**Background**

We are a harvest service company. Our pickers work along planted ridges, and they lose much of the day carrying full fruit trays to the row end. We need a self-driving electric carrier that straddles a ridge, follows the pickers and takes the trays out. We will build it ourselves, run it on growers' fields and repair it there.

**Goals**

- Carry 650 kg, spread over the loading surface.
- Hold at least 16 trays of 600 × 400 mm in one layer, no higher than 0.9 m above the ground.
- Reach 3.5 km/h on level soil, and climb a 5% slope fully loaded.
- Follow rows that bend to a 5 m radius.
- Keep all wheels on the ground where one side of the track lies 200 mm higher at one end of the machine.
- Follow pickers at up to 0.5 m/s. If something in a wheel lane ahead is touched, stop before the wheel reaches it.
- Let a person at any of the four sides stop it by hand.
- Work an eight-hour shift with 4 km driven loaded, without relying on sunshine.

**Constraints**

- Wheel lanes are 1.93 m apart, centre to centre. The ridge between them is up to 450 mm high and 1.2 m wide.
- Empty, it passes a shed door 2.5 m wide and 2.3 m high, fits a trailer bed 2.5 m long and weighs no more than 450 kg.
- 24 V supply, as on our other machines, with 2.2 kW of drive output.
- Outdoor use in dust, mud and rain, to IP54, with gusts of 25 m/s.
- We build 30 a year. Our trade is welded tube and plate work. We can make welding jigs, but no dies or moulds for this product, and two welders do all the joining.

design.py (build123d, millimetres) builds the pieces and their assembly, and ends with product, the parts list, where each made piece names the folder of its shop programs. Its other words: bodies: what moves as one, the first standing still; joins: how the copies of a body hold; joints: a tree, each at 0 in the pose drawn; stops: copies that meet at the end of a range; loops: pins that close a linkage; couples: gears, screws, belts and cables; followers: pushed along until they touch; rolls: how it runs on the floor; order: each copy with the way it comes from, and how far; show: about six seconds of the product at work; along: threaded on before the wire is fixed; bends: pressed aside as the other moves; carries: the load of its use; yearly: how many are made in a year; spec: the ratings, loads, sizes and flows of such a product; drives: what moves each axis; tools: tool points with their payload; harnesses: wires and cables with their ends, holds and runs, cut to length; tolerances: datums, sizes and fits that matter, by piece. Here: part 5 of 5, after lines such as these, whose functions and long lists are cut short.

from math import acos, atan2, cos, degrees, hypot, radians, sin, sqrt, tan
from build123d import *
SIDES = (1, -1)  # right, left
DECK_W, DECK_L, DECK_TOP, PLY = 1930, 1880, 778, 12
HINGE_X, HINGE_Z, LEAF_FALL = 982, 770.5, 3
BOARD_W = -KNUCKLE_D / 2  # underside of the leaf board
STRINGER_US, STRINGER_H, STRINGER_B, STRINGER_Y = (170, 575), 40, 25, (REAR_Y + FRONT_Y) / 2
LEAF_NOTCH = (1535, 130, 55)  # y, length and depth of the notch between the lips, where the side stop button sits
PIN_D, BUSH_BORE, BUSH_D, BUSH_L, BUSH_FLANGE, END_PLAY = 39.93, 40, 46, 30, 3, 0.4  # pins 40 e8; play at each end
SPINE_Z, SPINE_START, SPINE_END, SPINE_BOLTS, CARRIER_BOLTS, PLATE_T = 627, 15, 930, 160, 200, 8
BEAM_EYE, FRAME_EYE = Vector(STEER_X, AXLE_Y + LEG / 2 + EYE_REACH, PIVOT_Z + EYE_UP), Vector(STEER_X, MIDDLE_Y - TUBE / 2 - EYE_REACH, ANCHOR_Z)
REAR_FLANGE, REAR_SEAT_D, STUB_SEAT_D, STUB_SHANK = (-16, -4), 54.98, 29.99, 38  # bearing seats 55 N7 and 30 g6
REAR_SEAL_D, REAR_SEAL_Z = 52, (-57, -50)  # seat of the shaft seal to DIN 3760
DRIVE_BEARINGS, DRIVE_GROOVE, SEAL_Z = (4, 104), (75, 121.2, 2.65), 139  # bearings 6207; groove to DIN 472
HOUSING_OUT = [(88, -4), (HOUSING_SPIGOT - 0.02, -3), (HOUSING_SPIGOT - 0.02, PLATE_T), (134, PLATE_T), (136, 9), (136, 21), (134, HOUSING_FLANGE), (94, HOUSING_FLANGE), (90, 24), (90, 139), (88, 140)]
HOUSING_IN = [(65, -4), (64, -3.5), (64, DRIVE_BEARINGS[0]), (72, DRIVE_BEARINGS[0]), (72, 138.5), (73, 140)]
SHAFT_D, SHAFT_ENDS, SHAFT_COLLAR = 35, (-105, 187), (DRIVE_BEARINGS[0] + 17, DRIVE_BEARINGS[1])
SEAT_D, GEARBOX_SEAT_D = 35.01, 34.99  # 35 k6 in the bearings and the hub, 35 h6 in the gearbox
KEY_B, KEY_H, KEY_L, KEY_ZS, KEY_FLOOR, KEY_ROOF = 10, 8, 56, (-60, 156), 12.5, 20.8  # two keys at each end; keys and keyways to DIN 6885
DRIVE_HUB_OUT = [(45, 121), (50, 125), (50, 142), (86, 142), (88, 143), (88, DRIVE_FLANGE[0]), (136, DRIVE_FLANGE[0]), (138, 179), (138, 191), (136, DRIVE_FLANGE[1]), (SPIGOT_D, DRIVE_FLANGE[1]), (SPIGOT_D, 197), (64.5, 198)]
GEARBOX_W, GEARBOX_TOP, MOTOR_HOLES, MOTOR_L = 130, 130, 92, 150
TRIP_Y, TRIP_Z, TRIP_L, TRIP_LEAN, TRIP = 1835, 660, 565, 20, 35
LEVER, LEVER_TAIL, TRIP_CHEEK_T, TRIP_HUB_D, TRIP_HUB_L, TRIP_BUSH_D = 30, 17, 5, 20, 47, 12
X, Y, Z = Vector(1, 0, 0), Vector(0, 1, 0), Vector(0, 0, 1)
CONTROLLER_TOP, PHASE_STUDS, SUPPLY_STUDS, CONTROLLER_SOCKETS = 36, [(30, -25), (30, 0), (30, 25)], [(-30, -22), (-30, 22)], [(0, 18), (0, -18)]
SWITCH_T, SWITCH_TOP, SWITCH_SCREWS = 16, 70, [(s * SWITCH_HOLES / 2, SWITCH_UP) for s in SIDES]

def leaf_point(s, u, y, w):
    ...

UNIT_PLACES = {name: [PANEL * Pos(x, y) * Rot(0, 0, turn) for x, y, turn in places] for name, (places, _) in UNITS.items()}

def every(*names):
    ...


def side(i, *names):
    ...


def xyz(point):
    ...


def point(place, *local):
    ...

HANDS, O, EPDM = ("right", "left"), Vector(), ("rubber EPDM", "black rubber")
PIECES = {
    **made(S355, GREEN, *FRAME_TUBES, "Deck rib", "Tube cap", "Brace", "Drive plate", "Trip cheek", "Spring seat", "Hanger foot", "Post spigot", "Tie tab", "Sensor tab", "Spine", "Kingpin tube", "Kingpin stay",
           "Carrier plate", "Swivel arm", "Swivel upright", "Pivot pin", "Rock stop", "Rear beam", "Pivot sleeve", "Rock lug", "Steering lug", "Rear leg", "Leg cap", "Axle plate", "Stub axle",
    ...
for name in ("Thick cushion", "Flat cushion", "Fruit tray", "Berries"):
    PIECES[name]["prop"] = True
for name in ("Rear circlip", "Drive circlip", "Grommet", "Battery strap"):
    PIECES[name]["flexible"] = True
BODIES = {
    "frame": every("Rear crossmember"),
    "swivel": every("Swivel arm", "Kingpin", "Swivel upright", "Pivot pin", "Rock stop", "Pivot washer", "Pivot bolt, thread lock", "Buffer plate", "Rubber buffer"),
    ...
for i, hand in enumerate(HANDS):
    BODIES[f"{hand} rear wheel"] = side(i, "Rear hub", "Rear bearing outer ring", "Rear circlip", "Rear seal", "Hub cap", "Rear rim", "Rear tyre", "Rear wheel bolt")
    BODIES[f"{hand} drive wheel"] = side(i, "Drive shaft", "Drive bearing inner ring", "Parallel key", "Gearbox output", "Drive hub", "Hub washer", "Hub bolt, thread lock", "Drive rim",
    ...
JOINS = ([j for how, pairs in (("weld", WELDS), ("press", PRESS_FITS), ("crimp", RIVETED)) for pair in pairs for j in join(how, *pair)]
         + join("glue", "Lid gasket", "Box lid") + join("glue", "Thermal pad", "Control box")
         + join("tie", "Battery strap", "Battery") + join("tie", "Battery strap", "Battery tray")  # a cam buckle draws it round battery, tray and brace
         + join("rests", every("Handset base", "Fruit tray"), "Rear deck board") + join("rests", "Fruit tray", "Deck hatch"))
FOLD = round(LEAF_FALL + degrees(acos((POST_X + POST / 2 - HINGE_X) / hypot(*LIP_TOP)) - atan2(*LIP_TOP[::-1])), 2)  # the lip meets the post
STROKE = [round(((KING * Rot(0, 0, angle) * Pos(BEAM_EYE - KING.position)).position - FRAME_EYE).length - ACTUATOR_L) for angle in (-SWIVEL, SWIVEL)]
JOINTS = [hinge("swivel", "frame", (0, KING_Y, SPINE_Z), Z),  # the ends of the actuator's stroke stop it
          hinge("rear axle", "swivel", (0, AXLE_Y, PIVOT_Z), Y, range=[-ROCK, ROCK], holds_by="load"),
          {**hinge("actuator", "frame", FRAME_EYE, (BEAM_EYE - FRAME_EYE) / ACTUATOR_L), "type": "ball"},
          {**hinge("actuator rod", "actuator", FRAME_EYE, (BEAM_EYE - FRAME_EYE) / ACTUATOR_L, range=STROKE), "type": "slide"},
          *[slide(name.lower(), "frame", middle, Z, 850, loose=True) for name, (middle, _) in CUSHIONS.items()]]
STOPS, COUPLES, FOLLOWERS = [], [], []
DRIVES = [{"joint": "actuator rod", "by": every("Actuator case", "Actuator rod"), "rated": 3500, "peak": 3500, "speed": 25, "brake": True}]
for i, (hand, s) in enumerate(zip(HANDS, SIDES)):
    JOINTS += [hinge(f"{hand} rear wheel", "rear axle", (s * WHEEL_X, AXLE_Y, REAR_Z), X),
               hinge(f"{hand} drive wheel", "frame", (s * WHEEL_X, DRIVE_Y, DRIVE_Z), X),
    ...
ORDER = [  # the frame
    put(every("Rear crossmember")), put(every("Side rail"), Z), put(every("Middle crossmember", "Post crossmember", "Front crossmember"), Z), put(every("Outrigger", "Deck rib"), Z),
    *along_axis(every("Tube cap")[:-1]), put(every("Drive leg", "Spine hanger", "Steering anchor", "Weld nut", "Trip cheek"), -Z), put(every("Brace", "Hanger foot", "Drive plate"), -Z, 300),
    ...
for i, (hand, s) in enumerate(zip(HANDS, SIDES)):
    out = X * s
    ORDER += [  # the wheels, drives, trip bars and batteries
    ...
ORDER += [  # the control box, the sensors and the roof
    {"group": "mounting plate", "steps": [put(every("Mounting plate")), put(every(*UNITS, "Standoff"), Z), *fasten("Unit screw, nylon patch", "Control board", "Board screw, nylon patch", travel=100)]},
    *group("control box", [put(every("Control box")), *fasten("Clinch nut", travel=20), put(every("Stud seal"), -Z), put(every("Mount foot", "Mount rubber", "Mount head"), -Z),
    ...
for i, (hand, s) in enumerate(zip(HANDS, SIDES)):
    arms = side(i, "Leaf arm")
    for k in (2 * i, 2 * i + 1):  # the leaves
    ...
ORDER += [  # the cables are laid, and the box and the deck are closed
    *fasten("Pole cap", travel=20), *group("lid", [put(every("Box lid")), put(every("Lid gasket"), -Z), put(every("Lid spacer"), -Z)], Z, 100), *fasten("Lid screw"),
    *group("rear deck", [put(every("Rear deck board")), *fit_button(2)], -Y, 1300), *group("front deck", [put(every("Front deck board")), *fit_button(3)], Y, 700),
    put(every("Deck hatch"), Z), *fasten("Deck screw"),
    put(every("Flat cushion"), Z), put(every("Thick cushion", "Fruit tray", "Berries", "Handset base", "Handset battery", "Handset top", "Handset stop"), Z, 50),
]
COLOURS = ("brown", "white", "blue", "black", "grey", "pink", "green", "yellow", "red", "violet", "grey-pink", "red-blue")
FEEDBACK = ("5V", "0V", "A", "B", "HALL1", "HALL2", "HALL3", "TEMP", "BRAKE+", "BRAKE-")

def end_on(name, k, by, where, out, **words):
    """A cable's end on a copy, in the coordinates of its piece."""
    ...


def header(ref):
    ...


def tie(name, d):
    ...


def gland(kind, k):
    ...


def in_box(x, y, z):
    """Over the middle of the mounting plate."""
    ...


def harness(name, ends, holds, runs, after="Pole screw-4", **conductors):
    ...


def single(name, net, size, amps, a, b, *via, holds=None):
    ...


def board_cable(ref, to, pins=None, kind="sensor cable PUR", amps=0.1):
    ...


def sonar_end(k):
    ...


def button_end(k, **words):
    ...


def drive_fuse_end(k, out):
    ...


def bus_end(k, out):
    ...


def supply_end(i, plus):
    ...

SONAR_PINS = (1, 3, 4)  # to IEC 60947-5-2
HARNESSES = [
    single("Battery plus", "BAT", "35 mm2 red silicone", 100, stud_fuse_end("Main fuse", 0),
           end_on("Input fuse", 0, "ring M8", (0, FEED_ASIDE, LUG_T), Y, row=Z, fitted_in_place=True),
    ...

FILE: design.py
for i, (hand, s) in enumerate(zip(("Right", "Left"), SIDES)):
    stop, trip, sonar, logic = (("J2", "J3", "J8", "J14"), ("J5", "J4", "J10", "J15"))[i]
    phases = {phase: xyz(point(UNIT_PLACES["Motor controller"][i], x, y, CONTROLLER_TOP)) for phase, (x, y) in zip("UVW", PHASE_STUDS)}
    HARNESSES += [
        single(f"{hand} drive plus", f"DRIVE_{hand[0]}", "16 mm2 red silicone", 49, drive_fuse_end(i, (0.7 * s, 0.7, 0)), supply_end(i, True),
               *([in_box(0, -42, 66), in_box(-130, -28, 62)] if i else [in_box(185, -58, 88)])),
        single(f"{hand} drive minus", "GND", "16 mm2 black silicone", 49, bus_end(2, X) if s > 0 else bus_end(3, (-0.6, 0.8, 0)), {**supply_end(i, False), **({"out": xyz(Y)} if i else {})},
               *([in_box(-238, 42, 36)] if i else [in_box(-60, -2, 55), in_box(130, -2, 98), in_box(195, 0, 55)])),
        harness(f"{hand} logic", {logic: header(logic), "drive": end_on("Motor controller", i, "Micro-Fit 2x2", (*CONTROLLER_SOCKETS[1 - i], CONTROLLER_TOP), Z, row=Y)}, {},
                [[logic, in_box(s * 90, -20, 100), in_box(s * 240, -30, 108), "drive"]], cables=[board_cable(logic, "drive", kind="twisted pair cable")]),
        harness(f"{hand} motor", {"motor": end_on("Motor stator", i, "lead", (-66, 0, MOTOR_L - 20), -X),
                                  "drive": end_on("Motor controller", i, "ring M6", (*PHASE_STUDS[1], CONTROLLER_TOP), X, pins=phases, fitted_in_place=True)},
                {"g": gland("Motor", i)}, [["motor", "g", "drive"]],
                cables=[{"kind": "3x10 silicone cable", "from": "motor", "to": "drive", "cores": [[f"{hand[0]}_{p}", str(k + 1), p, c, 49] for k, (p, c) in enumerate(zip("UVW", ("brown", "black", "grey")))]}]),
        harness(f"{hand} feedback", {"motor": end_on("Motor hood", i, "M12 12", (-62.5, 0, 52), -X),
                                     "drive": end_on("Motor controller", i, "Micro-Fit 2x5", (*CONTROLLER_SOCKETS[i], CONTROLLER_TOP), Z, row=Y, fitted_in_place=True)},
                {"g": gland("Feedback", i)}, [["motor", "g", "drive"]],
                cables=[{"kind": "10x0.25 screened cable", "from": "motor", "to": "drive",
                         "cores": [[f"{hand[0]}_{net}", str(k + 1), str(k + 1), COLOURS[k], 0.8 if "BRAKE" in net else 0.1] for k, net in enumerate(FEEDBACK)]}]),
        harness(f"{hand} front", {**{ref: header(ref) for ref in (stop, trip, sonar)}, "stop": button_end(i, exit=-Y), "sonar": sonar_end(2 * i),
                                  "trip": end_on("Trip switch", i, "lead", (0, SWITCH_TOP, SWITCH_T / 2), Y)},
                {**{f"g{k}": gland("Sensor", 3 * i + k) for k in range(3)}, **{f"t{k}": tie(f"front {s} {k}", 13) for k in range(5)}, "fork": tie(f"outrigger {s}", 9),
                 **{f"a{k}": tie(f"leaf {s} {k}", 5.2) for k in (0, 1)}},
                [[trip, "g0", [s * 65, 1626, 706], "t0"], [stop, "g1", [s * 85, 1618, 702], "t0"], [sonar, "g2", [s * 104, 1610, 700], "t0"], ["t0", "t1", "t2", "t3", "t4"], ["t4", "trip"], ["t4", "fork"],
                 ["fork", "sonar"], ["fork", [s * HINGE_X, 1690, 680], "a0", "a1", xyz(leaf_point(s, STRINGER_US[1] + 30, LEAF_NOTCH[0] + 10, BOARD_W - 100)), "stop"]],
                after="Hinge nut-4", cables=[board_cable(trip, "trip"), board_cable(stop, "stop"), board_cable(sonar, "sonar", SONAR_PINS)]),
    ]


def fit(d, z, size, ra=0.8):
    return {"at": [0, d / 2, z], "size": size, "ra": ra}


def fits(*features, general="mK"):
    return {"general": f"ISO 2768-{general}", "features": list(features)}


def drive(to, steering, seconds, trip=0):
    return {"move": {"roll": to, "actuator rod": steering, "rear axle": 0, "right trip bar": trip, "left trip bar": trip}, "seconds": seconds}


PAYLOAD = 650
product = {
    "name": "Ridge-straddling harvest carrier, a wheeled field robot",
    "yearly": 30,
    "pieces": PIECES,
    "bodies": BODIES,
    "joins": JOINS,
    "joints": JOINTS,
    "stops": STOPS,
    "loops": [{"between": ["actuator rod", "rear axle"], "type": "ball", "at": xyz(BEAM_EYE), "axis": xyz(Z)}],
    "couples": COUPLES,
    "followers": FOLLOWERS,
    "bends": [side(i, "Rubber buffer", "Rock lug") for i in (0, 1)],
    "drives": DRIVES,
    "rolls": {"along": [0, 1, 0], "wheels": [[f"{hand} {kind.lower()} wheel", *side(i, f"{kind} tyre")] for i, hand in enumerate(HANDS) for kind in ("Drive", "Rear")]},
    "tools": [{"on": "Rear deck board-1", "at": [0, DECK_L / 2, DECK_TOP], "payload_kg": PAYLOAD}],
    "carries": [{"on": every("Rear deck board", "Front deck board", "Deck hatch"), "newtons": round(9.81 * PAYLOAD)}],
    "harnesses": HARNESSES,
    "order": ORDER,
    "show": [drive(900, 0, 1.5), drive(1300, STROKE[1], 1), drive(1700, STROKE[0], 1.2), drive(2040, 0, 0.8, TRIP), drive(1700, 0, 0.7),
             {"move": {"right leaf": FOLD}, "seconds": 1}, {"move": {"right hook": 180}, "seconds": 0.5}],
    "tolerances": {
        "Rear hub": {**fits(fit(REAR_SEAT_D, 0, "JS7", 1.6), fit(REAR_SEAL_D, sum(REAR_SEAL_Z) / 2, "H8", 3.2)), "datums": [[45, 0, REAR_FLANGE[1]], [REAR_SEAT_D / 2, 0, 0]]},
        "Stub axle": fits(fit(STUB_SEAT_D, 0, "h6"), fit(STUB_SHANK, REAR_SEAL_Z[0], "h9")),
        "Bearing housing": {**fits(fit(HOUSING_IN[3][0], 60, "H7", 1.6), fit(HOUSING_OUT[1][0], 2, "js7", 1.6)), "datums": [[0, 60, PLATE_T], [HOUSING_IN[3][0] / 2, 0, 60]]},
        "Drive shaft": fits(fit(GEARBOX_SEAT_D, -15, "js6"), *[fit(SEAT_D, z + 8, "js6") for z in DRIVE_BEARINGS]),
        "Drive hub": fits(fit(SHAFT_D, KEY_ZS[1], "H7", 1.6), fit(DRIVE_HUB_OUT[1][0], SEAL_Z - 4, "h9")),
        **{name: fits(fit(PIN_D, 80, "js8"), general="fH") for name in ("Kingpin", "Pivot pin")},
        **{name: fits(fit(BUSH_D, BUSH_L / 2, "H7", 1.6), general="fH") for name in ("Kingpin tube", "Pivot sleeve")},
        "Trip hub": fits(fit(TRIP_BUSH_D, 5, "H7", 1.6))},
    "spec": {"size": [3500, 2240, 2020], "grams": 350000, "volts": 24, "watts": 2200, "ip": 54, "use": "vehicle, outdoor"},
}
